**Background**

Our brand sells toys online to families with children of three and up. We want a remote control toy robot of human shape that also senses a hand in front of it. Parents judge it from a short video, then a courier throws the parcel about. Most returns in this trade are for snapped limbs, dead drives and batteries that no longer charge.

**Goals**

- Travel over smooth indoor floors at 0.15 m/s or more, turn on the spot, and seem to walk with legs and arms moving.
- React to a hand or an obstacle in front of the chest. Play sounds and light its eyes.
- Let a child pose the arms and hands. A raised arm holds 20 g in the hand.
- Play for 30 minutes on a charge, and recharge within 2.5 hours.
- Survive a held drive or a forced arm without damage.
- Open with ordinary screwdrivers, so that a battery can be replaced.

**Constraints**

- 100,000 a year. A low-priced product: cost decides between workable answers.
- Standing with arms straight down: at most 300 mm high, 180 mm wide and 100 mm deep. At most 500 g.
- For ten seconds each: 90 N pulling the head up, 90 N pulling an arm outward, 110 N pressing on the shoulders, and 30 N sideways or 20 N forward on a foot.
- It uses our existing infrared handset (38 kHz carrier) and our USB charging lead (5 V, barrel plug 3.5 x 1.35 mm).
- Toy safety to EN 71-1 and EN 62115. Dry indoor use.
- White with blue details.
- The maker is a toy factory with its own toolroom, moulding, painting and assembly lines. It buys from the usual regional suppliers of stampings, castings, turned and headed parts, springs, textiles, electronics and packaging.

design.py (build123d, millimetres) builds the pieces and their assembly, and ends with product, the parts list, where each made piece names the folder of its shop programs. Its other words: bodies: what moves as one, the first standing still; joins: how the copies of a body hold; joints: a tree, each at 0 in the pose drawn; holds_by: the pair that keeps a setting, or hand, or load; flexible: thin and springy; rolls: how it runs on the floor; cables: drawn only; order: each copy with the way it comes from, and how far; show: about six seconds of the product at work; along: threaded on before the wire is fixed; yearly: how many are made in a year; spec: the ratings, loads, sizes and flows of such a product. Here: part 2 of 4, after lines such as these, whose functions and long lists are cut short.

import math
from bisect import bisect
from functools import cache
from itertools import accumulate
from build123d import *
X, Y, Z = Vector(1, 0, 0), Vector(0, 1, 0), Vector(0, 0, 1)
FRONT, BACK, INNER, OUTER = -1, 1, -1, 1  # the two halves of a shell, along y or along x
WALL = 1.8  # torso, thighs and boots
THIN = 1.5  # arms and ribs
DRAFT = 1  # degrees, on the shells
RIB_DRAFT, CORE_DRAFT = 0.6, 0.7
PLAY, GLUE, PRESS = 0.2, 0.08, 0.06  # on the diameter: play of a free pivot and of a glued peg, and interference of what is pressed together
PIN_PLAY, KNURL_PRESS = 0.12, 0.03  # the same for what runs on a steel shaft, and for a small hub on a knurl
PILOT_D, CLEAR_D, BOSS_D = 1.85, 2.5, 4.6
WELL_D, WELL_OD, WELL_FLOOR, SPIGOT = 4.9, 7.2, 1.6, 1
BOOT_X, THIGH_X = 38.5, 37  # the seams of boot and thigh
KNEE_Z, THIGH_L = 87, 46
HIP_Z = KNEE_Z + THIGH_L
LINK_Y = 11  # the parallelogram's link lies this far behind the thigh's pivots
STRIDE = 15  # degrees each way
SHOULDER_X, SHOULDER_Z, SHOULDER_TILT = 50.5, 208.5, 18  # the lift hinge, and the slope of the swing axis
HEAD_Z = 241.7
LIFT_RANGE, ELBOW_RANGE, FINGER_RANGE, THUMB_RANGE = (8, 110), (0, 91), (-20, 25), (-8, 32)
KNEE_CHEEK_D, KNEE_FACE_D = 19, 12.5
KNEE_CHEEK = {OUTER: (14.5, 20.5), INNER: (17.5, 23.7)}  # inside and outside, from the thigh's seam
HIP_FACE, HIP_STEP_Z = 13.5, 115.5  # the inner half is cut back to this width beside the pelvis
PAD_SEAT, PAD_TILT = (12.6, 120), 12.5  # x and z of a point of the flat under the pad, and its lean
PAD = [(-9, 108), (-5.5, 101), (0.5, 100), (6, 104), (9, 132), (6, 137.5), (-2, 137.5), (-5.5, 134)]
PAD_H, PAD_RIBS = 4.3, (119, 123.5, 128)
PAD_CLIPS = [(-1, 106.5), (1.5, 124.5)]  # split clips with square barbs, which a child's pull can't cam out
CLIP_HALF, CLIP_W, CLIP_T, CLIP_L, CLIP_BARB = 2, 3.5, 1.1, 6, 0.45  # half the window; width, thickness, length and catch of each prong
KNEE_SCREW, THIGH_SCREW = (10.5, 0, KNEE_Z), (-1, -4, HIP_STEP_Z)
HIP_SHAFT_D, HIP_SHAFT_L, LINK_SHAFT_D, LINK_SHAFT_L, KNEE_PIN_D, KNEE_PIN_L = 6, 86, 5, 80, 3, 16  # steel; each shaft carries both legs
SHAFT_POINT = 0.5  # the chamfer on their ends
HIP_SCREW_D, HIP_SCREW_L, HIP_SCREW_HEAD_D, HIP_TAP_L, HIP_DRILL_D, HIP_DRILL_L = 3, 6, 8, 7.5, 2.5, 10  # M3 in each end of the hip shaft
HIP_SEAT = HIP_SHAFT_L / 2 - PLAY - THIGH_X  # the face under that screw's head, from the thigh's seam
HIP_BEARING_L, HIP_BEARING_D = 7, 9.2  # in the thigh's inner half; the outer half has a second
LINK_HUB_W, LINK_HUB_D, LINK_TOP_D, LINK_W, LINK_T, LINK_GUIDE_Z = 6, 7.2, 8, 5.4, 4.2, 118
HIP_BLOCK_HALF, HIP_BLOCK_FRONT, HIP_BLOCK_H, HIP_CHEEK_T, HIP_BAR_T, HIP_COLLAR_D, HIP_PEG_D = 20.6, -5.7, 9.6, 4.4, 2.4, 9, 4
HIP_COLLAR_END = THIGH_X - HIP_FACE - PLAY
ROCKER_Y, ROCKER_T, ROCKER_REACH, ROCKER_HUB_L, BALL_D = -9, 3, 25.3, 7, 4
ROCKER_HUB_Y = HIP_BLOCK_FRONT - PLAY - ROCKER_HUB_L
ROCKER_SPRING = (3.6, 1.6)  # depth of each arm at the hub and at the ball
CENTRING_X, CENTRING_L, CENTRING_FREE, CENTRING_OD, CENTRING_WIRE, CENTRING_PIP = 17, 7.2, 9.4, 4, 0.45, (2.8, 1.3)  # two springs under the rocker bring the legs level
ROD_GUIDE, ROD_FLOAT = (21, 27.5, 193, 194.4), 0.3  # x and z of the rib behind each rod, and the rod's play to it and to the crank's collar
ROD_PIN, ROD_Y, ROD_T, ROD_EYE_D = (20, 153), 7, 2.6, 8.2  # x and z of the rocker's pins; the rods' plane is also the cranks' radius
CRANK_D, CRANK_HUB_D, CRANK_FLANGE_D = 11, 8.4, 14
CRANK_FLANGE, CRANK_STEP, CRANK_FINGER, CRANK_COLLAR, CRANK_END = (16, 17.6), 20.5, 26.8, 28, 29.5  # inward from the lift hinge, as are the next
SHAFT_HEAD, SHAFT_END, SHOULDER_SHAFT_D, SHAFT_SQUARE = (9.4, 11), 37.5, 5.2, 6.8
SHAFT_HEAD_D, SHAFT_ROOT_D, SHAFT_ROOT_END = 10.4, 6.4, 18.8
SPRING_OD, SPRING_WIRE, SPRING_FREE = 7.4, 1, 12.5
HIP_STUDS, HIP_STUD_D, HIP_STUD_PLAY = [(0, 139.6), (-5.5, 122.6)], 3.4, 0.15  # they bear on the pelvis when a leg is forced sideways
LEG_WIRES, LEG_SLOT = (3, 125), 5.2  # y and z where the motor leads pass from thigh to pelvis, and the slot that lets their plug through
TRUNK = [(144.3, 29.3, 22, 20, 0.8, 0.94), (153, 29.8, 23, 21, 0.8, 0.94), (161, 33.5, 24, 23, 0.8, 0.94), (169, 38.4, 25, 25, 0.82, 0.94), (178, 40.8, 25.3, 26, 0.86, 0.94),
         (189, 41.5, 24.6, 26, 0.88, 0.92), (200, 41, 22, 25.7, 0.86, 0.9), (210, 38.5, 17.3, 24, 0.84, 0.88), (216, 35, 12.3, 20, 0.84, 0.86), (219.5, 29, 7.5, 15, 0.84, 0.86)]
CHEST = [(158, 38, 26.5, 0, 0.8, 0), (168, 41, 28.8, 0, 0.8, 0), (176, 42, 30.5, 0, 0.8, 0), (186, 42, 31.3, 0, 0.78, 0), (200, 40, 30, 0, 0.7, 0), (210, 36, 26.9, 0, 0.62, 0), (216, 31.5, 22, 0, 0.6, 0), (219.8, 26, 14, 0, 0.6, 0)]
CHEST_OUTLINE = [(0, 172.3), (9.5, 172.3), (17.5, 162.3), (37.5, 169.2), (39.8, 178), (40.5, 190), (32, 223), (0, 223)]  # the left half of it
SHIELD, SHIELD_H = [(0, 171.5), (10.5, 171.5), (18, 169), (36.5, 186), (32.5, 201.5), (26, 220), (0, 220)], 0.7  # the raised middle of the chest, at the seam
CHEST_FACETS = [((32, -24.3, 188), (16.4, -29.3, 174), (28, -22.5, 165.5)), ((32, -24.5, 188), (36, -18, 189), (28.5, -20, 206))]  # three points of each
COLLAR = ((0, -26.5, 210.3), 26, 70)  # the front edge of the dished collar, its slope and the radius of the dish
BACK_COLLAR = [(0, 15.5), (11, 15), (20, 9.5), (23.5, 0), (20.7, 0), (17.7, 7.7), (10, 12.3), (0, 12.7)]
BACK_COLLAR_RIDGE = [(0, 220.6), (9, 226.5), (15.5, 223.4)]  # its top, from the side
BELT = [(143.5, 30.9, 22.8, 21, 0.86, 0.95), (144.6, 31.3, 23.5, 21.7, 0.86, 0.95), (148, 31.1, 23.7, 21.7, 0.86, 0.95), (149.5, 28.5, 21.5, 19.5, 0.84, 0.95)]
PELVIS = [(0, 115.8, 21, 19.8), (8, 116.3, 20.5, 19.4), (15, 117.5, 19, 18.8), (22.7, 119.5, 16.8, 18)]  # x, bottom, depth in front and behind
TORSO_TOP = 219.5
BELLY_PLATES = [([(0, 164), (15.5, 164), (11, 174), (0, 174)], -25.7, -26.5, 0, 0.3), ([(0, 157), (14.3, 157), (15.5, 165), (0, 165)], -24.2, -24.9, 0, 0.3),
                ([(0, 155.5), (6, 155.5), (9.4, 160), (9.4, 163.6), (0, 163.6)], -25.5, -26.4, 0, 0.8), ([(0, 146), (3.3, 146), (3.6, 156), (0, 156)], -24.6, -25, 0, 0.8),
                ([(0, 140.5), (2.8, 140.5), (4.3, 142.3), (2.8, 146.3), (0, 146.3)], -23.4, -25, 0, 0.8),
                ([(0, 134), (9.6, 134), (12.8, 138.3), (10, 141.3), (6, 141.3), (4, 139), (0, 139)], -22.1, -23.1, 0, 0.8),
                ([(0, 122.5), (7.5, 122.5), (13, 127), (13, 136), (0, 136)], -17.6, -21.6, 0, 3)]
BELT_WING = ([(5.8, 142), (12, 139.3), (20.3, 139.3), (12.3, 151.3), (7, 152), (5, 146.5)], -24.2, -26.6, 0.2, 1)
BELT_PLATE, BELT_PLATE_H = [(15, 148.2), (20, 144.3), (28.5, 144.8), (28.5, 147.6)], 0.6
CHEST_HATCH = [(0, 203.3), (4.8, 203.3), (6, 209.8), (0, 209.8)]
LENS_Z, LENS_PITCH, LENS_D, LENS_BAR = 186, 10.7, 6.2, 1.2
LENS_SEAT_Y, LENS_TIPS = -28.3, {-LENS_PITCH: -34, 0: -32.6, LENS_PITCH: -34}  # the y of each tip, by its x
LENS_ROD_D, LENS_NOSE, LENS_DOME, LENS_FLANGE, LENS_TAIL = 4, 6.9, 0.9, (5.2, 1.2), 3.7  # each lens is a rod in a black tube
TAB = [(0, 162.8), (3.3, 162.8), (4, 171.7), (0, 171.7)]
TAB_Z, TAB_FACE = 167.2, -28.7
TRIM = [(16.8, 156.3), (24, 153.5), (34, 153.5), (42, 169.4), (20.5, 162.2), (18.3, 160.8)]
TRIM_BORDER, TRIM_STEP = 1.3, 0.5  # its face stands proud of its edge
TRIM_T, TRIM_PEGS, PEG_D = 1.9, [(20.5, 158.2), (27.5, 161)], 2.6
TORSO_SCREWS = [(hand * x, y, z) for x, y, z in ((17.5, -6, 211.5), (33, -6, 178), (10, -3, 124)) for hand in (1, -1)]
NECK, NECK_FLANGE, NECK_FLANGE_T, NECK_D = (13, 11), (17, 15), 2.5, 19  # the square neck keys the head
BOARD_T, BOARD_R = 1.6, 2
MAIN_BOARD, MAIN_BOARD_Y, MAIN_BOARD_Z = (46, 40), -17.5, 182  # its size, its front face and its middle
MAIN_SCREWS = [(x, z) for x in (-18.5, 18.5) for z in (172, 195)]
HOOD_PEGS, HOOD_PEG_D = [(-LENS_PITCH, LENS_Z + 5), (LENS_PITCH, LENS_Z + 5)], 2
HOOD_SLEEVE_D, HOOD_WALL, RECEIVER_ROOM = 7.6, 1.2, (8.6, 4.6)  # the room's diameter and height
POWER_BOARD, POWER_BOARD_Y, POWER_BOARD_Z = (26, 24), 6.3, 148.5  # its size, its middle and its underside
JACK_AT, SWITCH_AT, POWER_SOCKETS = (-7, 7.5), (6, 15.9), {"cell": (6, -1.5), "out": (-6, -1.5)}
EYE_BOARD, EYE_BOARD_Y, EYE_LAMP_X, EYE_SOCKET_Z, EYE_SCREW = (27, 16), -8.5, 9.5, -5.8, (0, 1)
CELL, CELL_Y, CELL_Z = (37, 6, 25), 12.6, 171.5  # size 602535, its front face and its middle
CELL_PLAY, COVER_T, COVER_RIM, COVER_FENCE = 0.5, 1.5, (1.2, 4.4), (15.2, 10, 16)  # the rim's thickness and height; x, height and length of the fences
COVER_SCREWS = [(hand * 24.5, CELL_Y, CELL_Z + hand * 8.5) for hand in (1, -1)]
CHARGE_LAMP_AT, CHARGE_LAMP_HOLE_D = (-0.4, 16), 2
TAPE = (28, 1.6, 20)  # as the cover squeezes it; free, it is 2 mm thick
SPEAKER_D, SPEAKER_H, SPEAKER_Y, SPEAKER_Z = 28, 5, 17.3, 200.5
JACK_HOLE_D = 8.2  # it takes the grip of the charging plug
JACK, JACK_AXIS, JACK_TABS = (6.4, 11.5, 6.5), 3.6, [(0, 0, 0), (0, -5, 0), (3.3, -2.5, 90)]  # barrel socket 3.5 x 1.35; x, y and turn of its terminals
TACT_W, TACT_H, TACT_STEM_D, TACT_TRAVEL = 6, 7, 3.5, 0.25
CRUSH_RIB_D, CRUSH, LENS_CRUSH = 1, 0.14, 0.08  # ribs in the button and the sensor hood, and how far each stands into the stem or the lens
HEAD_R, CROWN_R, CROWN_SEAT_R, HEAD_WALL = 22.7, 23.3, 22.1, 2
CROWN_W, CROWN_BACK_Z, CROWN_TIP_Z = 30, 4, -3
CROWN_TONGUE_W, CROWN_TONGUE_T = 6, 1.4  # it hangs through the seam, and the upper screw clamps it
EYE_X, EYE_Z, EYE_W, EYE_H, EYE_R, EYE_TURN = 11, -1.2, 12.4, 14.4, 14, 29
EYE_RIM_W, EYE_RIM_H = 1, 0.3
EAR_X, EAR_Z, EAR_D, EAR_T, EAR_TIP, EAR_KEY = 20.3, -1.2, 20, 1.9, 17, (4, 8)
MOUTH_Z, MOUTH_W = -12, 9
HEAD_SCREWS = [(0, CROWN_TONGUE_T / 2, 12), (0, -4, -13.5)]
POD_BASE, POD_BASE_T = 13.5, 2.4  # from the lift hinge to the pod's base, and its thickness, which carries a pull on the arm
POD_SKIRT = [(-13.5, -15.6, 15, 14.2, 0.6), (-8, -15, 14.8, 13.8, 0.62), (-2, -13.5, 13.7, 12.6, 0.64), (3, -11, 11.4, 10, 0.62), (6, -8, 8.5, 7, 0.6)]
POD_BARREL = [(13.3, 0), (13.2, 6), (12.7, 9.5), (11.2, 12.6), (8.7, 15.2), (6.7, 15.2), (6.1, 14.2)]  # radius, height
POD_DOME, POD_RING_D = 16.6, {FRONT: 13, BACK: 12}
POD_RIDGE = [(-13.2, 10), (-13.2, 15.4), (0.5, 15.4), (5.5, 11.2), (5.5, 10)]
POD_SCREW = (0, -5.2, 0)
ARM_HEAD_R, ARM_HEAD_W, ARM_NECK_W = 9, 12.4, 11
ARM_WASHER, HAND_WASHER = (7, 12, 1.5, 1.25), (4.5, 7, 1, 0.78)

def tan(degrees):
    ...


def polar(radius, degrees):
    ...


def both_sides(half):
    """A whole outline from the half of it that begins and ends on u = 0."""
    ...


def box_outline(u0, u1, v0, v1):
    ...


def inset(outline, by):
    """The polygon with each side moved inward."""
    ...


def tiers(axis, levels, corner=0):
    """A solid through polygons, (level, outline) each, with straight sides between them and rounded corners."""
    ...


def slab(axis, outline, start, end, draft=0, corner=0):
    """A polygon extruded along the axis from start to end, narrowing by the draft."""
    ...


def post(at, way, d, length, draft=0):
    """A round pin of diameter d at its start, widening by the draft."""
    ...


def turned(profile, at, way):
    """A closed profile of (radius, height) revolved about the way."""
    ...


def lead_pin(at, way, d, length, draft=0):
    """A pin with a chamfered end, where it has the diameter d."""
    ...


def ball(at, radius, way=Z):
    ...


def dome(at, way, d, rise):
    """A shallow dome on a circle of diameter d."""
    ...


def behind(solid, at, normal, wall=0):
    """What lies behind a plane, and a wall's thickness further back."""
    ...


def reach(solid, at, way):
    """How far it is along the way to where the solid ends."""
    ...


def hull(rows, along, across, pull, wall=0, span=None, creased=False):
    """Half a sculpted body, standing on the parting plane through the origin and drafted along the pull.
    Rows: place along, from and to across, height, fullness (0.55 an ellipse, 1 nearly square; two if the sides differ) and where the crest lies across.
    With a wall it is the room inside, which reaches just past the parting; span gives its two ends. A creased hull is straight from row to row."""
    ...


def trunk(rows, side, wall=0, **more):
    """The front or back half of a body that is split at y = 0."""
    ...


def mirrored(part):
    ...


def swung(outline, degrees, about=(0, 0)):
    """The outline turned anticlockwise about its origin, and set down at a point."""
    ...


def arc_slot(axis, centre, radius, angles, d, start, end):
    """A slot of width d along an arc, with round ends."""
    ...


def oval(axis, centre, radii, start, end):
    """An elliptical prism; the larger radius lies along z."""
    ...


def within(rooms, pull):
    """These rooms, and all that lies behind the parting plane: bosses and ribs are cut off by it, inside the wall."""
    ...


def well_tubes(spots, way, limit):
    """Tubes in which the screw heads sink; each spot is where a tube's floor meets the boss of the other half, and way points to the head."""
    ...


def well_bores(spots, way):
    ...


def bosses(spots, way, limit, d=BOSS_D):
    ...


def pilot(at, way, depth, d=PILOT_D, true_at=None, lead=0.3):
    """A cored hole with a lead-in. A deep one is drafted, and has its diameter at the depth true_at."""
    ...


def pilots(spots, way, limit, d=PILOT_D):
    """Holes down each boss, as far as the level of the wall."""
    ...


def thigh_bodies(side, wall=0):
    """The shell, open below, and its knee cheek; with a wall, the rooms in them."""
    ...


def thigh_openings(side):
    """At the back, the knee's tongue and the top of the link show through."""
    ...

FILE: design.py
def on_pad(y, z, lift=0):
    return Vector(PAD_SEAT[0] + (PAD_SEAT[1] - z) * tan(PAD_TILT) + lift, y, z)


def across_pad(outline, z, half):
    """An outline of (y, height over the flat), drawn out to each side of z along the flat's slope, and drafted inward."""
    return Solid.make_loft([Wire.make_polygon([on_pad(y, z + end * (half + lift * tan(CORE_DRAFT)), lift) for y, lift in outline]) for end in (-1, 1)], ruled=True)


def thigh_half(side):
    way, (inside, face), screws = X * side, KNEE_CHEEK[side], [KNEE_SCREW, THIGH_SCREW]
    limit = within(thigh_bodies(side, WALL / 2), way)
    with BuildPart() as thigh:
        for body in thigh_bodies(side):
            add(body)
        for room in thigh_bodies(side, WALL) + thigh_openings(side):
            add(room, mode=Mode.SUBTRACT)
        add(turned([(3.7, face - 0.6), (4.6, face - 0.6), (4.9, face + 0.1), (3.4, face + 0.1)], (0, 0, KNEE_Z), way), mode=Mode.SUBTRACT)  # a ring in the cheek, and a line across it
        for end in (-1, 1):
            line = [(face - 0.45, 4.2), (face - 0.45, KNEE_FACE_D / 2 - 0.2), (inside + 1.7, KNEE_CHEEK_D / 2 - 0.35), (inside + 1.7, 11), (face + 1, 11), (face + 1, 4.2)]
            add(slab("z", [(side * x, end * r) for x, r in line], KNEE_Z - 0.45, KNEE_Z + 0.45), mode=Mode.SUBTRACT)
        if side == OUTER:
            add(bosses(screws, way, limit))
            add(pilots(screws, way, limit), mode=Mode.SUBTRACT)
            for y, z in PAD_CLIPS:
                out = CLIP_HALF + 1.2
                add(across_pad([(y - out, -CLIP_L), (y + out, -CLIP_L), (y + out + 0.1, -WALL / 2), (y - out - 0.1, -WALL / 2)], z, CLIP_W / 2 + 1.4))
                window = [(y + end * (CLIP_HALF + (lift + CLIP_L) * tan(CORE_DRAFT)), lift) for end, lift in ((-1, -CLIP_L - 1), (1, -CLIP_L - 1), (1, 1), (-1, 1))]
                add(across_pad(window, z, (CLIP_W + 2 * PLAY) / 2), mode=Mode.SUBTRACT)
            # the hip's outer bearing, and the seat of its screw under the pad
            add(bosses([(PLAY, 0, HIP_Z)], way, limit, HIP_BEARING_D) + bosses([(HIP_SEAT - THIN, 0, HIP_Z)], way, limit, HIP_SCREW_HEAD_D + 3.2))
            add([pilot((PLAY, 0, HIP_Z), way, HIP_SEAT, HIP_SHAFT_D + PIN_PLAY, HIP_SEAT - 1, 0.5), post((HIP_SEAT, 0, HIP_Z), way, HIP_SCREW_HEAD_D + 0.3, 10, DRAFT)], mode=Mode.SUBTRACT)
        else:  # the hip's inner bearing, and slots for the link's shaft, the rocker's ball and the motor leads
            hip, inner = (0, HIP_Z), HIP_BEARING_L - HIP_FACE
            add(well_tubes(screws, way, limit) + bosses([(inner, *hip)], way, limit, HIP_BEARING_D))
            # a fork holds the link's eye in line with its shaft while the closed leg is pushed on
            front, back, floor = LINK_Y * math.cos(math.radians(STRIDE)) - LINK_W / 2 - 0.25, LINK_Y + LINK_W / 2 + 0.25, -LINK_HUB_W / 2
            fork = [(-15, front - 2.8), (0, front - 2.3), (0, front - 0.6), (-0.8, front), (floor, front), (floor, back), (-0.8, back), (0, back + 0.6), (0, 20), (-15, 20)]
            add(slab("z", fork, LINK_GUIDE_Z - 1, LINK_GUIDE_Z + 1) & slab("x", box_outline(0, 21, LINK_GUIDE_Z - 0.55, LINK_GUIDE_Z + 0.55), 0, -16, -RIB_DRAFT) & limit)
            add(slab("x", box_outline(ROCKER_Y - 3.8, -3.6, HIP_Z - 3.5, HIP_Z + 3.5), WALL + 1.8 - HIP_FACE, -HIP_FACE, -DRAFT, 1) & limit)
            add(slab("x", box_outline(-0.6, 0.6, HIP_Z + HIP_SHAFT_D / 2 + 1, HIP_Z + 12), inner - 1, -HIP_FACE, -RIB_DRAFT) & limit)  # ties the bearing to the roof
            add([post((-HIP_FACE, *at), way, HIP_STUD_D, THIGH_X - HIP_FACE - PELVIS[-1][0] - HIP_STUD_PLAY, -15) for at in HIP_STUDS])
            add(well_bores(screws, way), mode=Mode.SUBTRACT)
            add([pilot((inner, *hip), way, HIP_BEARING_L, HIP_SHAFT_D + PIN_PLAY, HIP_BEARING_L - 1), pilot((-HIP_FACE, *hip), X, 1, HIP_SHAFT_D + PIN_PLAY, lead=0.5)], mode=Mode.SUBTRACT)
            stop = STRIDE - math.degrees(PLAY / LINK_Y)
            add(arc_slot("x", hip, LINK_Y, (-stop, stop), LINK_SHAFT_D + 2 * PLAY, -HIP_FACE - 1, 1), mode=Mode.SUBTRACT)
            add(slab("x", box_outline(ROCKER_Y - 2.5, ROCKER_Y + 2.3, HIP_Z - BALL_D / 2 - 0.08, HIP_Z + BALL_D / 2 + 0.08), -HIP_FACE - 1, -8, 0, 1.5), mode=Mode.SUBTRACT)
            lead = Vector(LEG_WIRES[0], LEG_WIRES[1] - HIP_Z)
            angle = math.degrees(math.atan2(lead.Y, lead.X))
            add(arc_slot("x", hip, lead.length, (angle - STRIDE, angle + STRIDE), LEG_SLOT, -HIP_FACE - 1, -8), mode=Mode.SUBTRACT)
    return thigh.part


@cache
def make_left_thigh_outer():
    return thigh_half(OUTER)


@cache
def make_left_thigh_inner():
    return thigh_half(INNER)


def make_right_thigh_outer():
    return mirrored(make_left_thigh_outer())


def make_right_thigh_inner():
    return mirrored(make_left_thigh_inner())


def pad_tiers(levels, corner=0):
    """Through outlines parallel to the thigh's flat: (how far inside the pad's outline, how high over the flat)."""
    wires = [Wire.make_polygon([on_pad(y, z, lift) for y, z in inset(PAD, by)]) for by, lift in levels]
    return Solid.make_loft([w.fillet_2d(corner, w.vertices()) for w in wires] if corner else wires, ruled=True)


@cache
def make_left_thigh_pad():
    with BuildPart() as pad:
        add(pad_tiers([(0, 0), (0.35, 1), (1.9, PAD_H)], 1.2))
        add(pad_tiers([(1.4, -0.5), (2.6, PAD_H - 2.1)]), mode=Mode.SUBTRACT)
        add(pad_tiers([(3.5, PAD_H - 0.7), (2.9, PAD_H + 0.2)]), mode=Mode.SUBTRACT)  # the sunken face, and its slanted ribs
        for z in PAD_RIBS:
            rib = [((z - 119) * 0.11 + u, z + v) for u, v in ((-3.6, 1.6), (4.4, -2.4), (4.4, -0.9), (-3.6, 3.1))]
            add(Solid.make_loft([Wire.make_polygon([on_pad(*p, lift) for p in rib]) for lift in (PAD_H - 1, PAD_H - 0.15)]))
        back, face, crest = CLIP_HALF - PLAY / 2 - CLIP_T, CLIP_HALF - PLAY / 2, CLIP_HALF + CLIP_BARB
        ledge = -CLIP_L - PLAY / 2  # just past the end of the thigh's sleeve
        prong = [(back - 0.08, PAD_H - 1.4), (crest + 0.04, PAD_H - 1.4), (crest, 0), (face, 0), (face, ledge), (crest, ledge), (crest, -CLIP_L - 0.6), (back + 1, -CLIP_L - 1.9), (back + 0.05, -CLIP_L - 1.9)]
        add([across_pad([(y + side * u, lift) for u, lift in prong], z, CLIP_W / 2) for y, z in PAD_CLIPS for side in (FRONT, BACK)])
    return pad.part


def make_right_thigh_pad():
    return mirrored(make_left_thigh_pad())


def make_leg_link():
    """The fourth side of the leg's parallelogram, from the knee's pin up to the link shaft."""
    with BuildPart() as link:
        with BuildSketch(Plane.YZ):
            with Locations((0, THIGH_L / 2)):
                Rectangle(LINK_W, THIGH_L)
        extrude(amount=LINK_T / 2, both=True, taper=DRAFT)
        with BuildSketch(Plane.YZ):
            Circle(LINK_HUB_D / 2)
            with Locations((0, THIGH_L)):
                Circle(LINK_TOP_D / 2)
        extrude(amount=LINK_HUB_W / 2, both=True, taper=DRAFT)
        for side in (INNER, OUTER):
            add([pilot((side * LINK_HUB_W / 2, 0, z), X * -side, LINK_HUB_W / 2, d + PIN_PLAY, lead=0.6) for z, d in ((0, KNEE_PIN_D), (THIGH_L, LINK_SHAFT_D))], mode=Mode.SUBTRACT)
    return link.part


# ---------------------------------------------------------------- hip block and the linkage to the arms

def hip_ledge(hand):
    """The shelf of a centring spring, which reaches forward over the rocker's arm."""
    top, front, half = HIP_BLOCK_H / 2, ROCKER_Y - CENTRING_OD / 2 - 0.4, CENTRING_OD / 2 + 0.4
    shelf = [(HIP_BLOCK_FRONT + 1, 0), (HIP_BLOCK_FRONT, 0), (HIP_BLOCK_FRONT - 0.3, top - 2), (HIP_BLOCK_FRONT - 0.9, top - 1.4), (front, top - 1.4), (front, top), (HIP_BLOCK_FRONT + 1, top)]
    return slab("x", shelf, hand * CENTRING_X - half, hand * CENTRING_X + half)


def hip_bores(hand):
    """Through one cheek, tight on the hip shaft and on the link shaft."""
    inner = HIP_BLOCK_HALF - HIP_CHEEK_T
    return [pilot((hand * x, y, 0), X * -hand, x - inner + 0.1, d - PRESS) for x, y, d in ((HIP_COLLAR_END, 0, HIP_SHAFT_D), (HIP_BLOCK_HALF, LINK_Y, LINK_SHAFT_D))]


def make_hip_block():
    """Two cheeks that hold the hip shaft and the link shaft, on a bar with the rocker's post; its origin is on the hip axis."""
    inner = HIP_BLOCK_HALF - HIP_CHEEK_T
    with BuildPart() as block:
        with BuildSketch() as frame:
            bar = HIP_BLOCK_FRONT + HIP_BAR_T
            Polygon(*both_sides([(0, HIP_BLOCK_FRONT), (HIP_BLOCK_HALF, HIP_BLOCK_FRONT), (HIP_BLOCK_HALF, LINK_Y + LINK_TOP_D / 2), (inner, LINK_Y + LINK_TOP_D / 2), (inner, bar), (0, bar)]), align=None)
            fillet(frame.vertices().filter_by(lambda v: v.Y < 0), 0.8)
        extrude(amount=HIP_BLOCK_H / 2, both=True, taper=DRAFT)
        with BuildSketch(Plane.YZ):  # the cheeks taper to a round end behind the link shaft
            Polygon(*((y, end * z) for end in (1, -1) for y, z in [(HIP_BLOCK_FRONT - 1, HIP_BLOCK_H / 2), (0, HIP_BLOCK_H / 2), (LINK_Y, LINK_TOP_D / 2)][::end]), align=None)
            with Locations((LINK_Y, 0)):
                Circle(LINK_TOP_D / 2 - 0.1)
        extrude(amount=HIP_COLLAR_END, both=True, mode=Mode.INTERSECT)
        for hand in (1, -1):
            add([post((hand * (HIP_BLOCK_HALF - 1), 0, 0), X * hand, HIP_COLLAR_D, HIP_COLLAR_END - HIP_BLOCK_HALF + 1), hip_ledge(hand)])
            add(lead_pin((hand * CENTRING_X, ROCKER_Y, HIP_BLOCK_H / 2), Z, *CENTRING_PIP))
            add(hip_bores(hand), mode=Mode.SUBTRACT)
        add(lead_pin((0, HIP_BLOCK_FRONT + 1, 0), -Y, HIP_PEG_D, ROCKER_HUB_L + 5.5))
    return block.part


def make_hip_shaft():
    """Knurled under one cheek of the hip block, and tapped at both ends; the knurl is drawn smooth."""
    tap, drill = HIP_SCREW_D / 2, HIP_DRILL_D / 2
    hole = [(0, 0), (tap, 0), (tap, HIP_TAP_L), (drill, HIP_TAP_L), (drill, HIP_DRILL_L), (0, HIP_DRILL_L + drill * tan(31))]
    with BuildPart() as shaft:
        Cylinder(HIP_SHAFT_D / 2, HIP_SHAFT_L)
        chamfer(shaft.edges().filter_by(GeomType.CIRCLE), SHAFT_POINT)
        add([turned(hole, Z * end * HIP_SHAFT_L / 2, Z * -end) for end in (1, -1)], mode=Mode.SUBTRACT)
    return shaft.part


def make_link_shaft():
    """Knurled under one cheek of the hip block; the knurl is drawn smooth."""
    with BuildPart() as shaft:
        Cylinder(LINK_SHAFT_D / 2, LINK_SHAFT_L)
        chamfer(shaft.edges().filter_by(GeomType.CIRCLE), SHAFT_POINT)
    return shaft.part


def make_centring_spring():
    """Drawn as a tube of the fitted length."""
    with BuildPart() as spring:
        Cylinder(CENTRING_OD / 2, CENTRING_L, align=(Align.CENTER, Align.CENTER, Align.MIN))
        Hole(CENTRING_OD / 2 - CENTRING_WIRE)
    return spring.part


def make_rocker():
    """Its balls lie in the thighs, so that one leg goes back as the other goes forward; its posts carry the arm rods, and two lugs stand on the centring springs.
    The balls' arms are tapered springs: if both legs are forced the same way, they bend until the hips reach their stops."""
    x, z = ROD_PIN[0], ROD_PIN[1] - HIP_Z
    back, seat = ROCKER_Y + ROCKER_T / 2, ROD_Y - ROD_T / 2 - 0.1
    root, tip = (depth / 2 for depth in ROCKER_SPRING)
    lug, half = HIP_BLOCK_H / 2 + CENTRING_L, CENTRING_OD / 2 + 0.3
    with BuildPart() as rocker:
        with BuildSketch(Plane.XZ.offset(-ROCKER_Y)) as plate:
            Polygon(*both_sides([(0, -3.7), (2, -3.7), (3.6, -root), (ROCKER_REACH, -tip), (ROCKER_REACH, tip), (2.9, root), (CENTRING_X - half, lug), (CENTRING_X + half, lug),
                                 (CENTRING_X + half, z - 4.5), (x + 1.8, z - 1.8), (x - 1.8, z + 1.8), (1, 7.2), (0, 7.2)])[::-1], align=None)
            fillet(plate.vertices().filter_by(lambda v: abs(v.X) < 4), 0.7)
        extrude(amount=ROCKER_T / 2, both=True)
        add(post((0, ROCKER_HUB_Y, 0), Y, HIP_PEG_D + 3, ROCKER_HUB_L))
        for hand in (1, -1):
            add([ball((hand * ROCKER_REACH, ROCKER_Y, 0), BALL_D / 2, X), lead_pin((hand * CENTRING_X, ROCKER_Y, lug), -Z, *CENTRING_PIP)])
            add(turned([(0, back - ROCKER_T), (3.3, back - ROCKER_T), (3.1, seat), (BOSS_D / 2, seat), (BOSS_D / 2, seat + ROD_T + 0.3), (0, seat + ROD_T + 0.3)], (hand * x, 0, z), Y))
            add([pilot((hand * x, seat + ROD_T + 0.3, z), -Y, 8), post((hand * x, back - ROCKER_T - 1, z), Y, 3.2, 10.5, -RIB_DRAFT)], mode=Mode.SUBTRACT)
        add(pilot((0, HIP_BLOCK_FRONT - PLAY, 0), -Y, ROCKER_HUB_L + 1, HIP_PEG_D + PLAY), mode=Mode.SUBTRACT)
    return rocker.part


def shoulder_frame(hand):
    """At the lift hinge, with x (left, hand = 1) or -x (right, hand = -1) outward along the swing axis."""
    return Pos(hand * SHOULDER_X, 0, SHOULDER_Z) * Rot(0, -hand * SHOULDER_TILT, 0)


def on_shoulder(hand, inward, y=0, up=0):
    return (shoulder_frame(hand) * Pos(-hand * inward, y, up)).position


def shoulder_way(hand):
    return on_shoulder(hand, -1) - on_shoulder(hand, 0)


ROD = on_shoulder(1, CRANK_FINGER) - Vector(ROD_PIN[0], 0, ROD_PIN[1])  # from eye to eye


def make_arm_rod():
    with BuildPart() as rod:
        with BuildSketch(Plane.XZ):
            with Locations((0, ROD.length / 2)):
                Rectangle(4.4, ROD.length)
            with Locations((0, 0), (0, ROD.length)):
                Circle(ROD_EYE_D / 2)
            Circle((BOSS_D + PLAY) / 2, mode=Mode.SUBTRACT)
            with Locations((0, ROD.length)):
                Circle((BALL_D + PLAY) / 2, mode=Mode.SUBTRACT)
        extrude(amount=ROD_T / 2, both=True)
    return rod.part


def make_shoulder_crank():
    """It runs in the torso, and its end face drives the pod by friction; z points inward from the lift hinge.
    The rod's eye is kept on the ball between the collar at its end and a rib of the torso's back."""
    journal, hub, flange, collar = CRANK_D / 2, CRANK_HUB_D / 2, CRANK_FLANGE_D / 2, ROD_Y - ROD_T / 2 - ROD_FLOAT
    with BuildPart() as crank:
        with BuildSketch(Plane.XZ):
            Polygon((0, POD_BASE), (journal, POD_BASE), (journal, CRANK_FLANGE[0]), (flange, CRANK_FLANGE[0]), (flange, CRANK_FLANGE[1]), (journal - 0.3, CRANK_FLANGE[1]), (journal - 0.3, CRANK_STEP),
                    (hub, CRANK_STEP), (hub, CRANK_COLLAR), (collar, CRANK_COLLAR), (collar, CRANK_END), (0, CRANK_END), align=None)
        revolve(axis=Axis.Z)
        add([post((0, 0, CRANK_FINGER), Y, BALL_D - 0.9, ROD_Y), ball((0, ROD_Y, CRANK_FINGER), BALL_D / 2, Y)])
        add(post((0, 0, POD_BASE - 1), Z, SHOULDER_SHAFT_D + 2 * PLAY + 0.1, CRANK_END, -0.5), mode=Mode.SUBTRACT)
        add(lead_pin((0, 0, POD_BASE), Z, SHAFT_ROOT_D + PLAY, SHAFT_ROOT_END + 0.4 - POD_BASE, RIB_DRAFT), mode=Mode.SUBTRACT)
    return crank.part

def make_shoulder_shaft():
    """Its head and square lie in the pod; the coupling's spring pulls it inward."""
    with BuildPart() as shaft:
        add(post((0, 0, SHAFT_HEAD[0]), Z, SHAFT_HEAD_D, SHAFT_HEAD[1] - SHAFT_HEAD[0]))
        with BuildSketch(Plane.XY.offset(SHAFT_HEAD[1])):
            Rectangle(SHAFT_SQUARE, SHAFT_SQUARE)
        extrude(amount=POD_BASE - 0.2 - SHAFT_HEAD[1])
        add(post((0, 0, SHAFT_HEAD[1]), Z, SHOULDER_SHAFT_D + 0.25, SHAFT_END - SHAFT_HEAD[1], -0.55))
        add(lead_pin((0, 0, SHAFT_HEAD[1]), Z, SHAFT_ROOT_D, SHAFT_ROOT_END - SHAFT_HEAD[1], RIB_DRAFT))
        add([pilot((0, 0, SHAFT_END), -Z, 10), post((0, 0, SHAFT_HEAD[0]), Z, 2.2, 15, -RIB_DRAFT)], mode=Mode.SUBTRACT)
    return shaft.part


def make_coupling_spring():
    """Six coils, drawn as a tube of the fitted length."""
    with BuildPart() as spring:
        Cylinder(SPRING_OD / 2, SHAFT_END - CRANK_END, align=(Align.CENTER, Align.CENTER, Align.MIN))
        Hole(SPRING_OD / 2 - SPRING_WIRE)
    return spring.part


# ---------------------------------------------------------------- torso

def trunk_body(side, wall=0):
    body = trunk(TRUNK, side, wall)
    for hand in (1, -1):
        body = behind(body, on_shoulder(hand, POD_BASE + 0.4), shoulder_way(hand) + Y * side * tan(DRAFT), wall)
    return body


def collar_dish(wall=0):
    edge, slope, radius = COLLAR
    along = Vector(0, *polar(1, slope))
    return post(Vector(edge) + X.cross(along) * radius - along * 15, along, 2 * (radius + wall), 60)


def chest_body(wall=0):
    """The faceted breast plate with its dished collar."""
    body = trunk(CHEST, FRONT, wall) & slab("y", inset(both_sides(CHEST_OUTLINE), wall - 0.6), 1, -35, DRAFT)
    for corners, hand in [(facet, hand) for facet in CHEST_FACETS for hand in (1, -1)]:
        a, b, c = (Vector(hand * x, y, z) for x, y, z in corners)
        normal = (b - a).cross(c - a)
        body = behind(body, a, normal * -normal.Y, wall)
    for hand in (1, -1):
        body = behind(body, on_shoulder(hand, POD_BASE + 1.5), shoulder_way(hand) - Y * tan(DRAFT), wall)
    return body - collar_dish(wall)


def shield_body(wall=0):
    top = 212 if wall else TORSO_TOP - 1
    return (trunk(CHEST, FRONT, wall - SHIELD_H, span=(166, top)) & slab("y", inset(both_sides(SHIELD), 1.3 * wall), 1, -35, 6)) - collar_dish(wall + 0.2)


def pelvis_body(side, wall=0):
    rows = [(x, bottom, 160, front if side == FRONT else back, 0.72, 143) for x, bottom, front, back in PELVIS]
    return behind(hull([(-r[0], *r[1:]) for r in rows[:0:-1]] + rows, X, Z, Y * side, wall), (0, 0, 150), Z + Y * side * tan(DRAFT))


@cache
def torso_bodies(side, wall=0):
    if side == BACK:
        return [trunk_body(side, wall), pelvis_body(side, wall)]
    return [trunk_body(side, wall) - collar_dish(wall), pelvis_body(side, wall), chest_body(wall), shield_body(wall)]


def belly_plate(outline, low, high, fall, bevel, hand=1):
    """A flat plate with bevelled sides, standing out of the belly."""
    z0, z1 = min(z for _, z in outline), max(z for _, z in outline)
    level = lambda points, back: Wire.make_polygon([(hand * x, low + (high - low) * (z - z0) / (z1 - z0) + fall * x + back, z) for x, z in points])
    return Solid.make_loft([level(inset(outline, -bevel), 6), level(outline, 0)], ruled=True)


def collar_rooms():
    """Inside the back collar, whose floor falls toward the seam so that it leaves the mould; round the head; and over the collar's sloping ends."""
    inside, (foot, peak, _) = [(BACK_COLLAR[4][0], -1), *BACK_COLLAR[4:]], BACK_COLLAR_RIDGE
    floor = behind(slab("z", inside[:-1] + [(-x, y) for x, y in inside[-2::-1]], TORSO_TOP - 1, peak[1] + 1), (0, 0, TORSO_TOP - 0.4), (0, tan(RIB_DRAFT), -1))
    slope = slab("x", [(-1, foot[1]), foot, peak, (peak[0], peak[1] + 2), (-1, peak[1] + 2)], -25, 25)
    return [floor, behind(ball((0, 0, HEAD_Z), HEAD_R + 0.5, X), (0, 0, TORSO_TOP + 1), (0, tan(DRAFT), -1)), slope]


def torso_trimmings(side):
    belt = trunk(BELT, side, creased=True)
    if side == BACK:  # the collar that stands up behind the neck
        (y0, z0), (y1, z1) = BACK_COLLAR_RIDGE[1:]
        return [belt, behind(slab("z", BACK_COLLAR[1:4] + [(-x, y) for x, y in BACK_COLLAR[3:0:-1]], TORSO_TOP - 1, z0 + 0.5), (0, y0, z0), (0, z0 - z1, y1 - y0))]
    hatch = trunk(CHEST, FRONT, -SHIELD_H - 0.45, span=(195, 216)) & slab("y", both_sides(CHEST_HATCH), -20, -35)
    proud = trunk([(z, half + BELT_PLATE_H, front + BELT_PLATE_H, *rest) for z, half, front, *rest in BELT], FRONT, creased=True)
    plates = [proud & slab("y", [(hand * x, z) for x, z in BELT_PLATE], -8, -30) for hand in (1, -1)]
    return [belt, hatch, *plates, *(belly_plate(both_sides(half), *rest) for half, *rest in BELLY_PLATES), belly_plate(*BELT_WING), belly_plate(*BELT_WING, -1)]


def torso_openings(side):
    """Notches in the seam for neck, collar, shoulders, hip block, link shaft, rocker and motor leads."""
    notches = [slab("y", box_outline(-NECK[0] / 2 - 0.15, NECK[0] / 2 + 0.15, TORSO_TOP - 3, TORSO_TOP + 1.5), -side, side * (NECK[1] / 2 + 0.1), DRAFT)]
    notches += collar_rooms() * (side == BACK)
    for hand in (1, -1):
        wall = (hand * (PELVIS[-1][0] - WALL - 0.6), hand * (PELVIS[-1][0] + 0.3))
        notches += [post(on_shoulder(hand, POD_BASE), -shoulder_way(hand), CRANK_D + PLAY, 3), post((wall[0], 0, HIP_Z), X * hand, HIP_COLLAR_D + 0.1, abs(wall[1] - wall[0]))]
        if side == FRONT:
            outline = [(1, HIP_Z - 3.8), (ROCKER_Y - 2.2, HIP_Z - 3.6), (ROCKER_Y - 2.2, HIP_Z + 3.6), (1, HIP_Z + 3.8)]
            notches.append(slab("x", outline, *wall))
        else:
            pin = LINK_SHAFT_D / 2 + 0.08
            outline = [(-1, HIP_Z - pin - 0.14), (LINK_Y + pin, HIP_Z - pin), (LINK_Y + pin, HIP_Z + pin), (-1, HIP_Z + pin + 0.14)]
            y, z = LEG_WIRES
            notches += [slab("x", outline, *wall), slab("x", [(-1, z - 2), (y + 2, z - 1.8), (y + 2, z + 1.8), (-1, z + 2)], *wall)]
    return notches


def lens_outline(grow, start, end):
    """The three lens tubes and the bars between them, along y."""
    return post((0, start, LENS_Z), -Y, LENS_D + 2 * grow, start - end).fuse(
        *(post((x, start, LENS_Z), -Y, LENS_D + 2 * grow, start - end) for x in (-LENS_PITCH, LENS_PITCH)),
        slab("y", box_outline(-LENS_PITCH, LENS_PITCH, LENS_Z - LENS_BAR / 2 - grow, LENS_Z + LENS_BAR / 2 + grow), start, end))


def torso_half(side):
    way = Y * side
    limit = within(torso_bodies(side, WALL / 2), way)
    rib = lambda outline, start: slab("y", outline, start, side * 40, -RIB_DRAFT) & limit
    with BuildPart() as shell:
        for body in torso_bodies(side) + torso_trimmings(side):
            add(body)
        for room in torso_bodies(side, WALL):
            add(room, mode=Mode.SUBTRACT)
        for notch in torso_openings(side):
            add(notch, mode=Mode.SUBTRACT)
        for hand in (1, -1):  # the inner bearing of each shoulder crank
            corners = [on_shoulder(hand, CRANK_STEP + inward, 0, up) for inward, up in ((0.25, -7), (1.65, -7), (1.65, 7), (0.25, 7))]
            add(rib([(p.X, p.Z) for p in corners], 0))
            add(post(on_shoulder(hand, CRANK_STEP - 1), -shoulder_way(hand), CRANK_HUB_D + PLAY, 4), mode=Mode.SUBTRACT)
        if side == FRONT:
            hip_seat = (0, ROCKER_HUB_Y - PLAY, HIP_Z)
            add(bosses([hip_seat], way, limit, HIP_PEG_D + 2.8))
            add(pilots([hip_seat], way, limit, HIP_PEG_D + 0.1), mode=Mode.SUBTRACT)
            board = [(x, MAIN_BOARD_Y, z) for x, z in MAIN_SCREWS]
            add(bosses(TORSO_SCREWS + board, way, limit))
            add(pilots(TORSO_SCREWS + board, way, limit), mode=Mode.SUBTRACT)
            add(slab("y", box_outline(-LENS_PITCH - 4.6, LENS_PITCH + 4.6, LENS_Z - 4.6, LENS_Z + 4.6), LENS_SEAT_Y, -33, 0, 4) & limit)
            add(lens_outline(0.08, LENS_SEAT_Y + 1, -35), mode=Mode.SUBTRACT)
            for x in (-LENS_PITCH, 0, LENS_PITCH):  # a dish round each lens
                face = -reach(torso_bodies(FRONT)[3], (x + 0.1, 0, LENS_Z), -Y)
                add(turned([(0, -0.75), (LENS_D / 2, -0.75), (6, 0.45), (6, 2), (0, 2)], (x, face, LENS_Z), way), mode=Mode.SUBTRACT)
            add(slab("y", inset(both_sides(TAB), -0.2), -20, -33), mode=Mode.SUBTRACT)
            add([post((hand * x, -8, z), way, PEG_D, 22) for x, z in TRIM_PEGS for hand in (1, -1)], mode=Mode.SUBTRACT)
            stop = POWER_BOARD_Y - POWER_BOARD[1] / 2 - 0.1  # takes the push of the charging plug
            add(rib(box_outline(-0.8, 0.8, POWER_BOARD_Z - 2.5, POWER_BOARD_Z + 4), stop))
        else:  # guides of the arm rods, seats of speaker, cell and power board, and their openings
            add(well_tubes(TORSO_SCREWS, way, limit) + bosses(COVER_SCREWS, way, limit))
            add(well_bores(TORSO_SCREWS, way) + pilots(COVER_SCREWS, way, limit), mode=Mode.SUBTRACT)
            add([rib([(hand * x, z) for x, z in box_outline(*ROD_GUIDE)], ROD_Y + ROD_T / 2 + ROD_FLOAT) for hand in (1, -1)])
            r = SPEAKER_D / 2 + 0.1
            add(turned([(r + 0.1, -2), (r + 1.3, -2), (r + 1.5, 12), (r - 1.7, 12), (r - 1.5, 0), (r, 0)], (0, SPEAKER_Y, SPEAKER_Z), way) & limit)
            spots = [(0, 0)] + [polar(4.6 * ring, 60 * k / ring + 30) for ring in (1, 2) for k in range(6 * ring)]
            add([post((x, SPEAKER_Y, SPEAKER_Z + z), way, 2.4, 12) for x, z in spots], mode=Mode.SUBTRACT)
            add([rib(box_outline(x - 0.7, x + 0.7, CELL_Z - TAPE[2] / 2, CELL_Z + TAPE[2] / 2), CELL_Y + CELL[1] + TAPE[1]) for x in (-12, -6, 0, 6, 12)])
            for hand in (1, -1):
                edge, low, high = POWER_BOARD[0] / 2 + 0.1, POWER_BOARD_Z - 0.12, POWER_BOARD_Z + BOARD_T + 0.12
                channel = [(edge - 1.3, low - 1.3), (edge + 1.3, low - 1.3), (edge + 1.3, high + 1.3), (edge - 1.3, high + 1.3), (edge - 1.3, high), (edge + 0.1, high), (edge + 0.1, low), (edge - 1.3, low)]
                add(rib([(hand * x, z) for x, z in channel], 11.5))
            top = POWER_BOARD_Z + BOARD_T
            add([post((JACK_AT[0], 16, top + JACK_AXIS), way, JACK_HOLE_D, 9), slab("y", box_outline(SWITCH_AT[0] - 2.6, SWITCH_AT[0] + 2.6, top + 0.9, top + 3.6), 16, 25)], mode=Mode.SUBTRACT)
            add(post((CHARGE_LAMP_AT[0], 16, top + 1.4), way, CHARGE_LAMP_HOLE_D, 9), mode=Mode.SUBTRACT)
    return shell.part


def make_torso_front():
    return torso_half(FRONT)


def make_torso_back():
    return torso_half(BACK)


@cache
def make_left_waist_trim():
    with BuildPart() as trim:
        add(trunk(TRUNK, FRONT, TRIM_STEP - TRIM_T, span=(149, 175)) & slab("y", TRIM, -1.5, -35, RIB_DRAFT))
        add(trunk(TRUNK, FRONT, -TRIM_T, span=(149, 175)) & slab("y", inset(TRIM, TRIM_BORDER), -1.5, -35))
        add(trunk(TRUNK, FRONT, -0.15), mode=Mode.SUBTRACT)
        for x, z in TRIM_PEGS:
            face = reach(torso_bodies(FRONT)[0], (x, 0, z), -Y)
            add(lead_pin((x, -face - 4, z), Y, PEG_D - GLUE, 7) & trunk(TRUNK, FRONT, -TRIM_T / 2, span=(150, 174)))
    return trim.part


def make_right_waist_trim():
    return mirrored(make_left_waist_trim())


def make_chest_lens():
    """A domed rod of a plastic that passes infrared; z points outward. It leads the light of an emitter out, or that of a wide field in to the receiver."""
    (flange, thick), nose = LENS_FLANGE, LENS_NOSE - LENS_DOME
    with BuildPart() as lens:
        add([post((0, 0, 0), Z, LENS_ROD_D, nose, -RIB_DRAFT), dome((0, 0, nose), Z, LENS_ROD_D - 0.3, LENS_DOME)])
        add([post((0, 0, 0), -Z, flange, thick), post((0, 0, 0), -Z, LENS_ROD_D, LENS_TAIL, -RIB_DRAFT)])
    return lens.part


def crush_ribs(d, crush):
    """The places of three ribs that stand into a round piece of this diameter."""
    return [polar((d + CRUSH_RIB_D) / 2 - crush, angle) for angle in (90, 210, 330)]


def hood_bores():
    """From the board outward: the room of emitter or receiver, the pocket of the lens's flange, and the way of its rod."""
    flange, (room, high), rod, bores = LENS_FLANGE[0], RECEIVER_ROOM, LENS_ROD_D / 2 + 0.05, []
    for x, tip in LENS_TIPS.items():
        seat, pocket = MAIN_BOARD_Y - tip - LENS_NOSE, (flange + PLAY) / 2
        mouth = [(pocket + 0.12, 0)] if x else [(room / 2, 0), (room / 2 - 0.08, high), (pocket + 0.05, high)]
        profile = [(0, 0), *mouth, (pocket, seat), (rod, seat), (rod - LENS_NOSE * tan(RIB_DRAFT), seat + LENS_NOSE), (0, seat + LENS_NOSE)]
        bores.append(turned(profile, (x, MAIN_BOARD_Y, LENS_Z), -Y))
    return bores


def make_sensor_hood():
    """Three opaque tubes on a bar, which stand out of the chest. Each has a lens of its own, so that no light gets from an emitter to the receiver inside the robot."""
    long, (room, high), sleeve, tube = MAIN_BOARD_Y - LENS_SEAT_Y, RECEIVER_ROOM, HOOD_SLEEVE_D / 2, LENS_D / 2
    with BuildPart() as hood:
        add(slab("y", box_outline(-LENS_PITCH, LENS_PITCH, LENS_Z - 0.8, LENS_Z + 0.8), MAIN_BOARD_Y, LENS_SEAT_Y, RIB_DRAFT))
        add(slab("y", box_outline(-LENS_PITCH, LENS_PITCH, LENS_Z - LENS_BAR / 2, LENS_Z + LENS_BAR / 2), LENS_SEAT_Y, LENS_SEAT_Y - 2.7))
        for x, z in HOOD_PEGS:
            add(slab("y", box_outline(x - 1.6, x + 1.6, LENS_Z + 2.9, z + 1.6), MAIN_BOARD_Y, MAIN_BOARD_Y - 1.5))
            add(lead_pin((x, MAIN_BOARD_Y, z), Y, HOOD_PEG_D + PRESS, 2.2))
        for x, tip in LENS_TIPS.items():
            end = MAIN_BOARD_Y - tip - LENS_DOME
            add(turned([(0, 0), (sleeve + 0.2, 0), (sleeve, long), (tube, long), (tube - 0.05, end - 0.35), (tube - 0.4, end), (0, end)], (x, MAIN_BOARD_Y, LENS_Z), -Y))
        add(post((0, MAIN_BOARD_Y, LENS_Z), -Y, room + 2 * HOOD_WALL, high + HOOD_WALL, -DRAFT))
        add(hood_bores(), mode=Mode.SUBTRACT)
        for u, v in crush_ribs(LENS_FLANGE[0], LENS_CRUSH):  # they grip the flanges
            add([lead_pin((x + u, tip + LENS_NOSE - 0.2, LENS_Z + v), Y, CRUSH_RIB_D, LENS_FLANGE[1] + 0.8) for x, tip in LENS_TIPS.items()])
    return hood.part


def make_cell_cover():
    """A tray that presses the cell onto its foam, which yields when the cell swells; its two fences keep the slack of the leads from the arm rods."""
    (rim, high), (fence, tall, long), (x, inside, z) = COVER_RIM, COVER_FENCE, COVER_SCREWS[0]
    u, v, ear = CELL[0] / 2 + CELL_PLAY + rim, CELL[2] / 2 + CELL_PLAY + rim, z - CELL_Z
    half = [(u, -v), (u, ear - 9), (x + 3, ear - 2.5), (x + 3, ear + 2.5), (u, v)]
    bay = box_outline(-u, u, CELL_Z - v, CELL_Z + v)
    with BuildPart() as cover:
        add(slab("y", [(hand * a, CELL_Z + hand * b) for hand in (1, -1) for a, b in half], inside, inside - COVER_T, 0, 1.5))
        add(slab("y", inset(bay, 0.02), inside, inside + high, RIB_DRAFT, 1.5))
        add(slab("y", inset(bay, rim), inside, inside + high + 1, -RIB_DRAFT), mode=Mode.SUBTRACT)
        for gap in (box_outline(-9, 9, CELL_Z, CELL_Z + v + 1), box_outline(0, u + 1, CELL_Z - 4, CELL_Z + 4)):  # for the speaker's seat and the cell's leads
            add(slab("y", gap, inside, inside + high + 1, -DRAFT), mode=Mode.SUBTRACT)
        add([slab("y", box_outline(hand * fence, hand * (fence + THIN), CELL_Z + v - 1 - long, CELL_Z + v - 1), inside - COVER_T, inside - COVER_T - tall, DRAFT) for hand in (1, -1)])
        add([post(Vector(at) - Y * COVER_T, Y, CLEAR_D, COVER_T) for at in COVER_SCREWS], mode=Mode.SUBTRACT)
    return cover.part


def make_chest_button():
    """The red tab, on the stem of the board's push switch."""
    stem = MAIN_BOARD_Y - TACT_H
    with BuildPart() as button:
        add(slab("y", both_sides(TAB), stem + 3.1, TAB_FACE + 1.2, DRAFT))
        add(slab("x", [(TAB_FACE + 1.3, TAB_Z - 4), (TAB_FACE + 0.8, TAB_Z - 3.6), (TAB_FACE, TAB_Z + 0.6), (TAB_FACE + 0.7, TAB_Z + 1), (TAB_FACE + 0.3, TAB_Z + 4), (TAB_FACE + 1.3, TAB_Z + 4.2)], -3.1, 3.1))
        add(slab("y", box_outline(-5, 5, TAB_Z - 2.5, TAB_Z + 2.5), stem + 3.1, stem + 1.9))  # ears behind the wall keep it captive
        add(pilot((0, stem + 3.1, TAB_Z), -Y, 3.1, TACT_STEM_D + PLAY), mode=Mode.SUBTRACT)
        for u, v in crush_ribs(TACT_STEM_D, CRUSH):  # they grip the stem
            add(lead_pin((u, stem - 0.2, TAB_Z + v), Y, CRUSH_RIB_D, 3.1))
        add(post((0, stem, TAB_Z), -Y, 2.2, 2), mode=Mode.SUBTRACT)
    return button.part


# ---------------------------------------------------------------- head; its origin is the middle of its ball

def crown_outline(grow=0):
    """The crown as seen from the front, where it ends in a blunt point between the eyes, and from the back, where it ends straight."""
    w = CROWN_W / 2 + grow
    front = slab("y", inset([(-CROWN_W / 2 - 0.4, EYE_Z + 2), (-5.5, CROWN_TIP_Z + 1.3), (0, CROWN_TIP_Z), (5.5, CROWN_TIP_Z + 1.3), (CROWN_W / 2 + 0.4, EYE_Z + 2), (CROWN_W / 2 + 0.4, 26), (-CROWN_W / 2 - 0.4, 26)], -grow), -25, 0, DRAFT)
    back = tiers("y", [(y, box_outline(-half, half, CROWN_BACK_Z - grow, 26)) for y, half in ((25, w + 0.4), (0, w + 0.4 - 25 * tan(DRAFT)))])
    return {FRONT: front, BACK: back}


def eye_holes(grow=0, start=0, end=-30):
    return [oval("y", (x, EYE_Z), (EYE_W / 2 + grow, EYE_H / 2 + grow), start, end) for x in (-EYE_X, EYE_X)]


def head_bodies(side, wall=0):
    """Ball with flats for the ears, and the neck with its square and flange."""
    past, seat = -0.4 * side * bool(wall), TORSO_TOP - HEAD_Z
    foot = seat - WALL - 0.15 - NECK_FLANGE_T
    skull = ball((0, 0, 0), HEAD_R - wall, Y) & slab("y", box_outline(wall - EAR_X, EAR_X - wall, -30, 30), past, 30 * side, RIB_DRAFT)
    bore = NECK[0] / 2 - wall
    neck = slab("y", box_outline(-bore, bore, foot - (wall >= HEAD_WALL), -16), past, side * (NECK[1] / 2 - wall), DRAFT)
    if wall:
        return [skull, neck]
    ring = behind(post((0, 0, seat + 0.4), Z, NECK_D, 3), (0, 0, 0), Y * -side)
    flange = slab("y", box_outline(-NECK_FLANGE[0] / 2, NECK_FLANGE[0] / 2, foot, foot + NECK_FLANGE_T), 0, side * NECK_FLANGE[1] / 2, DRAFT)
    return [skull, neck, ring, flange]


def head_openings(side):
    """Notches in the seam for the keys of the ears and the tongue of the crown."""
    ears = [slab("x", box_outline(-EAR_KEY[0] / 2, EAR_KEY[0] / 2, EAR_Z - EAR_KEY[1] / 2, EAR_Z + EAR_KEY[1] / 2), hand * (EAR_X - 3), hand * (EAR_X + 0.5)) for hand in (1, -1)]
    wide, thick = CROWN_TONGUE_W / 2 + PLAY, CROWN_TONGUE_T / 2 + PLAY
    return [*ears, slab("z", box_outline(-wide, wide, -thick, thick), HEAD_R - 3.5, HEAD_R + 0.2)]


def head_half(side):
    way = Y * side
    limit = within(head_bodies(side, HEAD_WALL * 0.6), way)
    upper, lower = map(Vector, HEAD_SCREWS)
    with BuildPart() as head:
        for body in head_bodies(side):
            add(body)
        for room in head_bodies(side, HEAD_WALL):
            add(room, mode=Mode.SUBTRACT)
        add(crown_outline(0.1)[side] - ball((0, 0, 0), CROWN_SEAT_R - 0.05, Y), mode=Mode.SUBTRACT)
        add(head_openings(side), mode=Mode.SUBTRACT)
        if side == FRONT:
            smile = oval("y", (0, MOUTH_Z + 4.5), (MOUTH_W / 2 + 2, 6.6), -10, -30) & slab("y", box_outline(-MOUTH_W / 2, MOUTH_W / 2, MOUTH_Z - 4, MOUTH_Z + 0.5), -10, -30)
            add([smile - ball((0, 0, 0), HEAD_R - 0.55, Y), *eye_holes(0.08, -5)], mode=Mode.SUBTRACT)
            spots = [upper - Y * CROWN_TONGUE_T, lower, (0, EYE_BOARD_Y, EYE_Z + EYE_SCREW[1])]  # the last carries the eye board
            add(bosses(spots, way, limit) + [post((0, -18.6, EYE_Z + EYE_SCREW[1]), way, BOSS_D + 0.8, 2.8)])
            add(pilots(spots, way, limit), mode=Mode.SUBTRACT)
        else:
            add(well_tubes([upper + Y * SPIGOT, lower], way, limit))
            add(well_bores(HEAD_SCREWS, way), mode=Mode.SUBTRACT)
    return head.part


def make_head_front():
    return head_half(FRONT)


def make_head_back():
    return head_half(BACK)


def crown_screw_way():
    """The eye of the crown's tongue, and the hole in its back for screw and driver."""
    mouth = WELL_D / 2 + 0.1
    return turned([(0, -CROWN_TONGUE_T - 0.3), (CLEAR_D / 2, -CROWN_TONGUE_T - 0.3), (CLEAR_D / 2, 0.3), (mouth, 0.3), (mouth + 50 * tan(RIB_DRAFT), 50), (0, 50)], HEAD_SCREWS[0], Y)


def make_crown():
    z = HEAD_SCREWS[0][2]
    tongue = box_outline(-CROWN_TONGUE_W / 2, CROWN_TONGUE_W / 2, -CROWN_TONGUE_T / 2, CROWN_TONGUE_T / 2)
    with BuildPart() as crown:
        add(ball((0, 0, 0), CROWN_R, X) & crown_outline()[FRONT].fuse(crown_outline()[BACK]))
        add([ball((0, 0, 0), CROWN_SEAT_R, X), post((0, 0, 0), -Z, 2 * CROWN_SEAT_R + 0.02, 10), *eye_holes(0.1, -5)], mode=Mode.SUBTRACT)
        add(tiers("z", [(level, inset(tongue, (z - level) * tan(RIB_DRAFT) + lead)) for level, lead in ((CROWN_SEAT_R + 0.4, 0), (z - 2.6, 0), (z - 3.4, 0.2))]))
        add(crown_screw_way(), mode=Mode.SUBTRACT)
    return crown.part


def eye_ball(hand, wall=0):
    out, ahead = polar(HEAD_R + 0.6 - EYE_R, 90 - EYE_TURN)
    return ball((hand * out, -ahead, EYE_Z / 2), EYE_R - wall)


def make_eye_lens():
    """Both eyes on one flange, which is glued over the lamp post inside the face."""
    inside = HEAD_R - HEAD_WALL - 0.05
    with BuildPart() as lens:
        add(ball((0, 0, 0), inside) & slab("y", box_outline(-EYE_X, EYE_X, EYE_Z - 3.5, EYE_Z + 5.5), -8.6, -30).fuse(*eye_holes(0.9, -8.6)))
        for hand, hole, pupil, room in zip((-1, 1), eye_holes(0, -5), eye_holes(-EYE_RIM_W, -12), eye_holes(-1.1, -4)):
            add((hole & eye_ball(hand, -EYE_RIM_H)) - (pupil - eye_ball(hand)))
            add(room & eye_ball(hand, 1.3), mode=Mode.SUBTRACT)
        add([ball((0, 0, 0), inside - 1.3), post((0, -10, EYE_Z + EYE_SCREW[1]), -Y, BOSS_D + 0.8 + GLUE, 15)], mode=Mode.SUBTRACT)
    return lens.part


def make_ear():
    """A ribbed disc with a blunt point toward the back; z points outward."""
    r = EAR_D / 2
    with BuildPart() as ear:
        with BuildSketch(Plane.XZ):
            Polygon((0, 0), (r, 0), (r - 0.2, 1.1), (r - 1.2, EAR_T), (r - 2.2, EAR_T), (r - 2.7, EAR_T - 0.7), (0, EAR_T - 0.7), align=None)
        revolve(axis=Axis.Z)
        add(slab("z", [(-5.6, r - 2.4), (5.6, r - 2.4), (1.2, EAR_TIP), (-1.2, EAR_TIP)], 0, EAR_T - 0.5, 10, 0.8))
        with BuildSketch(Plane.XY.offset(EAR_T - 0.7)):
            with GridLocations(1.8, 0, 7, 1):
                Rectangle(0.9, EAR_D)
            Circle(r - 3.4, mode=Mode.INTERSECT)
        extrude(amount=0.35)
        deep, long, wall = EAR_KEY[0] / 2 - 0.05, EAR_KEY[1] / 2 - 0.05, -HEAD_WALL - 0.05  # its T-shaped key lies in the head's seam
        add(slab("y", both_sides([(0, 0), (long, 0), (long, wall), (long + 1.5, wall), (long + 1.5, wall - 1.2), (0, wall - 1.2)]), -deep, deep))
        add(slab("z", box_outline(1.2 - long, long - 1.2, 1.1 - deep, deep - 1.1), 0, wall - 2, -DRAFT), mode=Mode.SUBTRACT)
    return ear.part


# ---------------------------------------------------------------- arms

@cache
def pod_bodies(side, wall=0):
    """Skirt and barrel; the origin is the lift hinge, and x lies along the swing axis."""
    past = -0.4 * bool(wall)
    barrel = [(0, past), (POD_BARREL[0][0] - wall, past), *((r - wall, h - wall * h / POD_BARREL[4][1]) for r, h in POD_BARREL[1:5])]
    barrel += [(0, POD_BARREL[-1][1] - wall)] if wall else [*POD_BARREL[5:], (0, POD_BARREL[-1][1])]
    if wall:
        barrel[-2] = (barrel[-2][0] + 0.4 * wall, barrel[-1][1])
    return [hull(POD_SKIRT, X, Z, Y * side, wall), turned(barrel, (0, 0, 0), Y * side)]


def pod_openings(side):
    """The slot whose ends stop the arm's neck, and the square for the shoulder shaft."""
    neck = ARM_NECK_W / 2
    low, high = (angle - SHOULDER_TILT for angle in LIFT_RANGE)
    slot = swung([(-neck, 0), (-neck, -24)], low) + [(20, -20)] + swung([(neck, -24), (neck, 0)], high)
    square = SHAFT_SQUARE / 2 + 0.05
    return [slab("y", slot, -side, side * (ARM_HEAD_W / 2 + 0.25), RIB_DRAFT / 2), slab("x", box_outline(-square, square, -square, square), -POD_BASE - 0.5, POD_BASE_T + 0.3 - POD_BASE)]


def pod_half(side):
    way = Y * side
    limit = within(pod_bodies(side, THIN / 2), way)
    r, h = POD_BARREL[-1]
    ring = POD_RING_D[side] / 2
    with BuildPart() as pod:
        add(pod_bodies(side))
        add([dome(way * h, way, 2 * r - 0.4, POD_DOME - h), tiers("y", [(0, POD_RIDGE), (4.5 * side, inset(POD_RIDGE, 0.1)), (7 * side, inset(POD_RIDGE, 1.6))])])
        for room in pod_bodies(side, THIN):
            add(behind(room, (POD_BASE_T - POD_BASE, 0, 0), way * tan(RIB_DRAFT) - X), mode=Mode.SUBTRACT)
        for opening in pod_openings(side):
            add(opening, mode=Mode.SUBTRACT)
        # the screw draws these rings against the head of the upper arm and its washer
        seat = ARM_HEAD_W / 2 + ARM_WASHER[3] * (side == BACK)
        add(turned([(ring - 1.2, seat), (ring, seat), (ring + 0.1, 16), (ring - 1.3, 16)], (0, 0, 0), way) & limit)
        if side == FRONT:
            add(bosses([POD_SCREW], way, limit))
            add(post(way * (h - THIN - 0.2), way, 2 * ring - 4.6, 0.9) - post((0, 0, 0), way, BOSS_D + 0.4, 20), mode=Mode.SUBTRACT)
            add(pilot(POD_SCREW, way, POD_DOME - THIN + POD_SCREW[1], true_at=4.5), mode=Mode.SUBTRACT)
        else:
            add(well_tubes([POD_SCREW], way, limit))
            web = slab("y", box_outline(0.7 - ring, ring - 0.7, -0.55, 0.55), seat + 0.3, 16, -RIB_DRAFT)  # four ribs tie the arm's pivot to the ring
            for angle in (45, 135):
                add(web.rotate(Axis.Y, angle) & limit)
            add(well_bores([POD_SCREW], way), mode=Mode.SUBTRACT)
    return pod.part
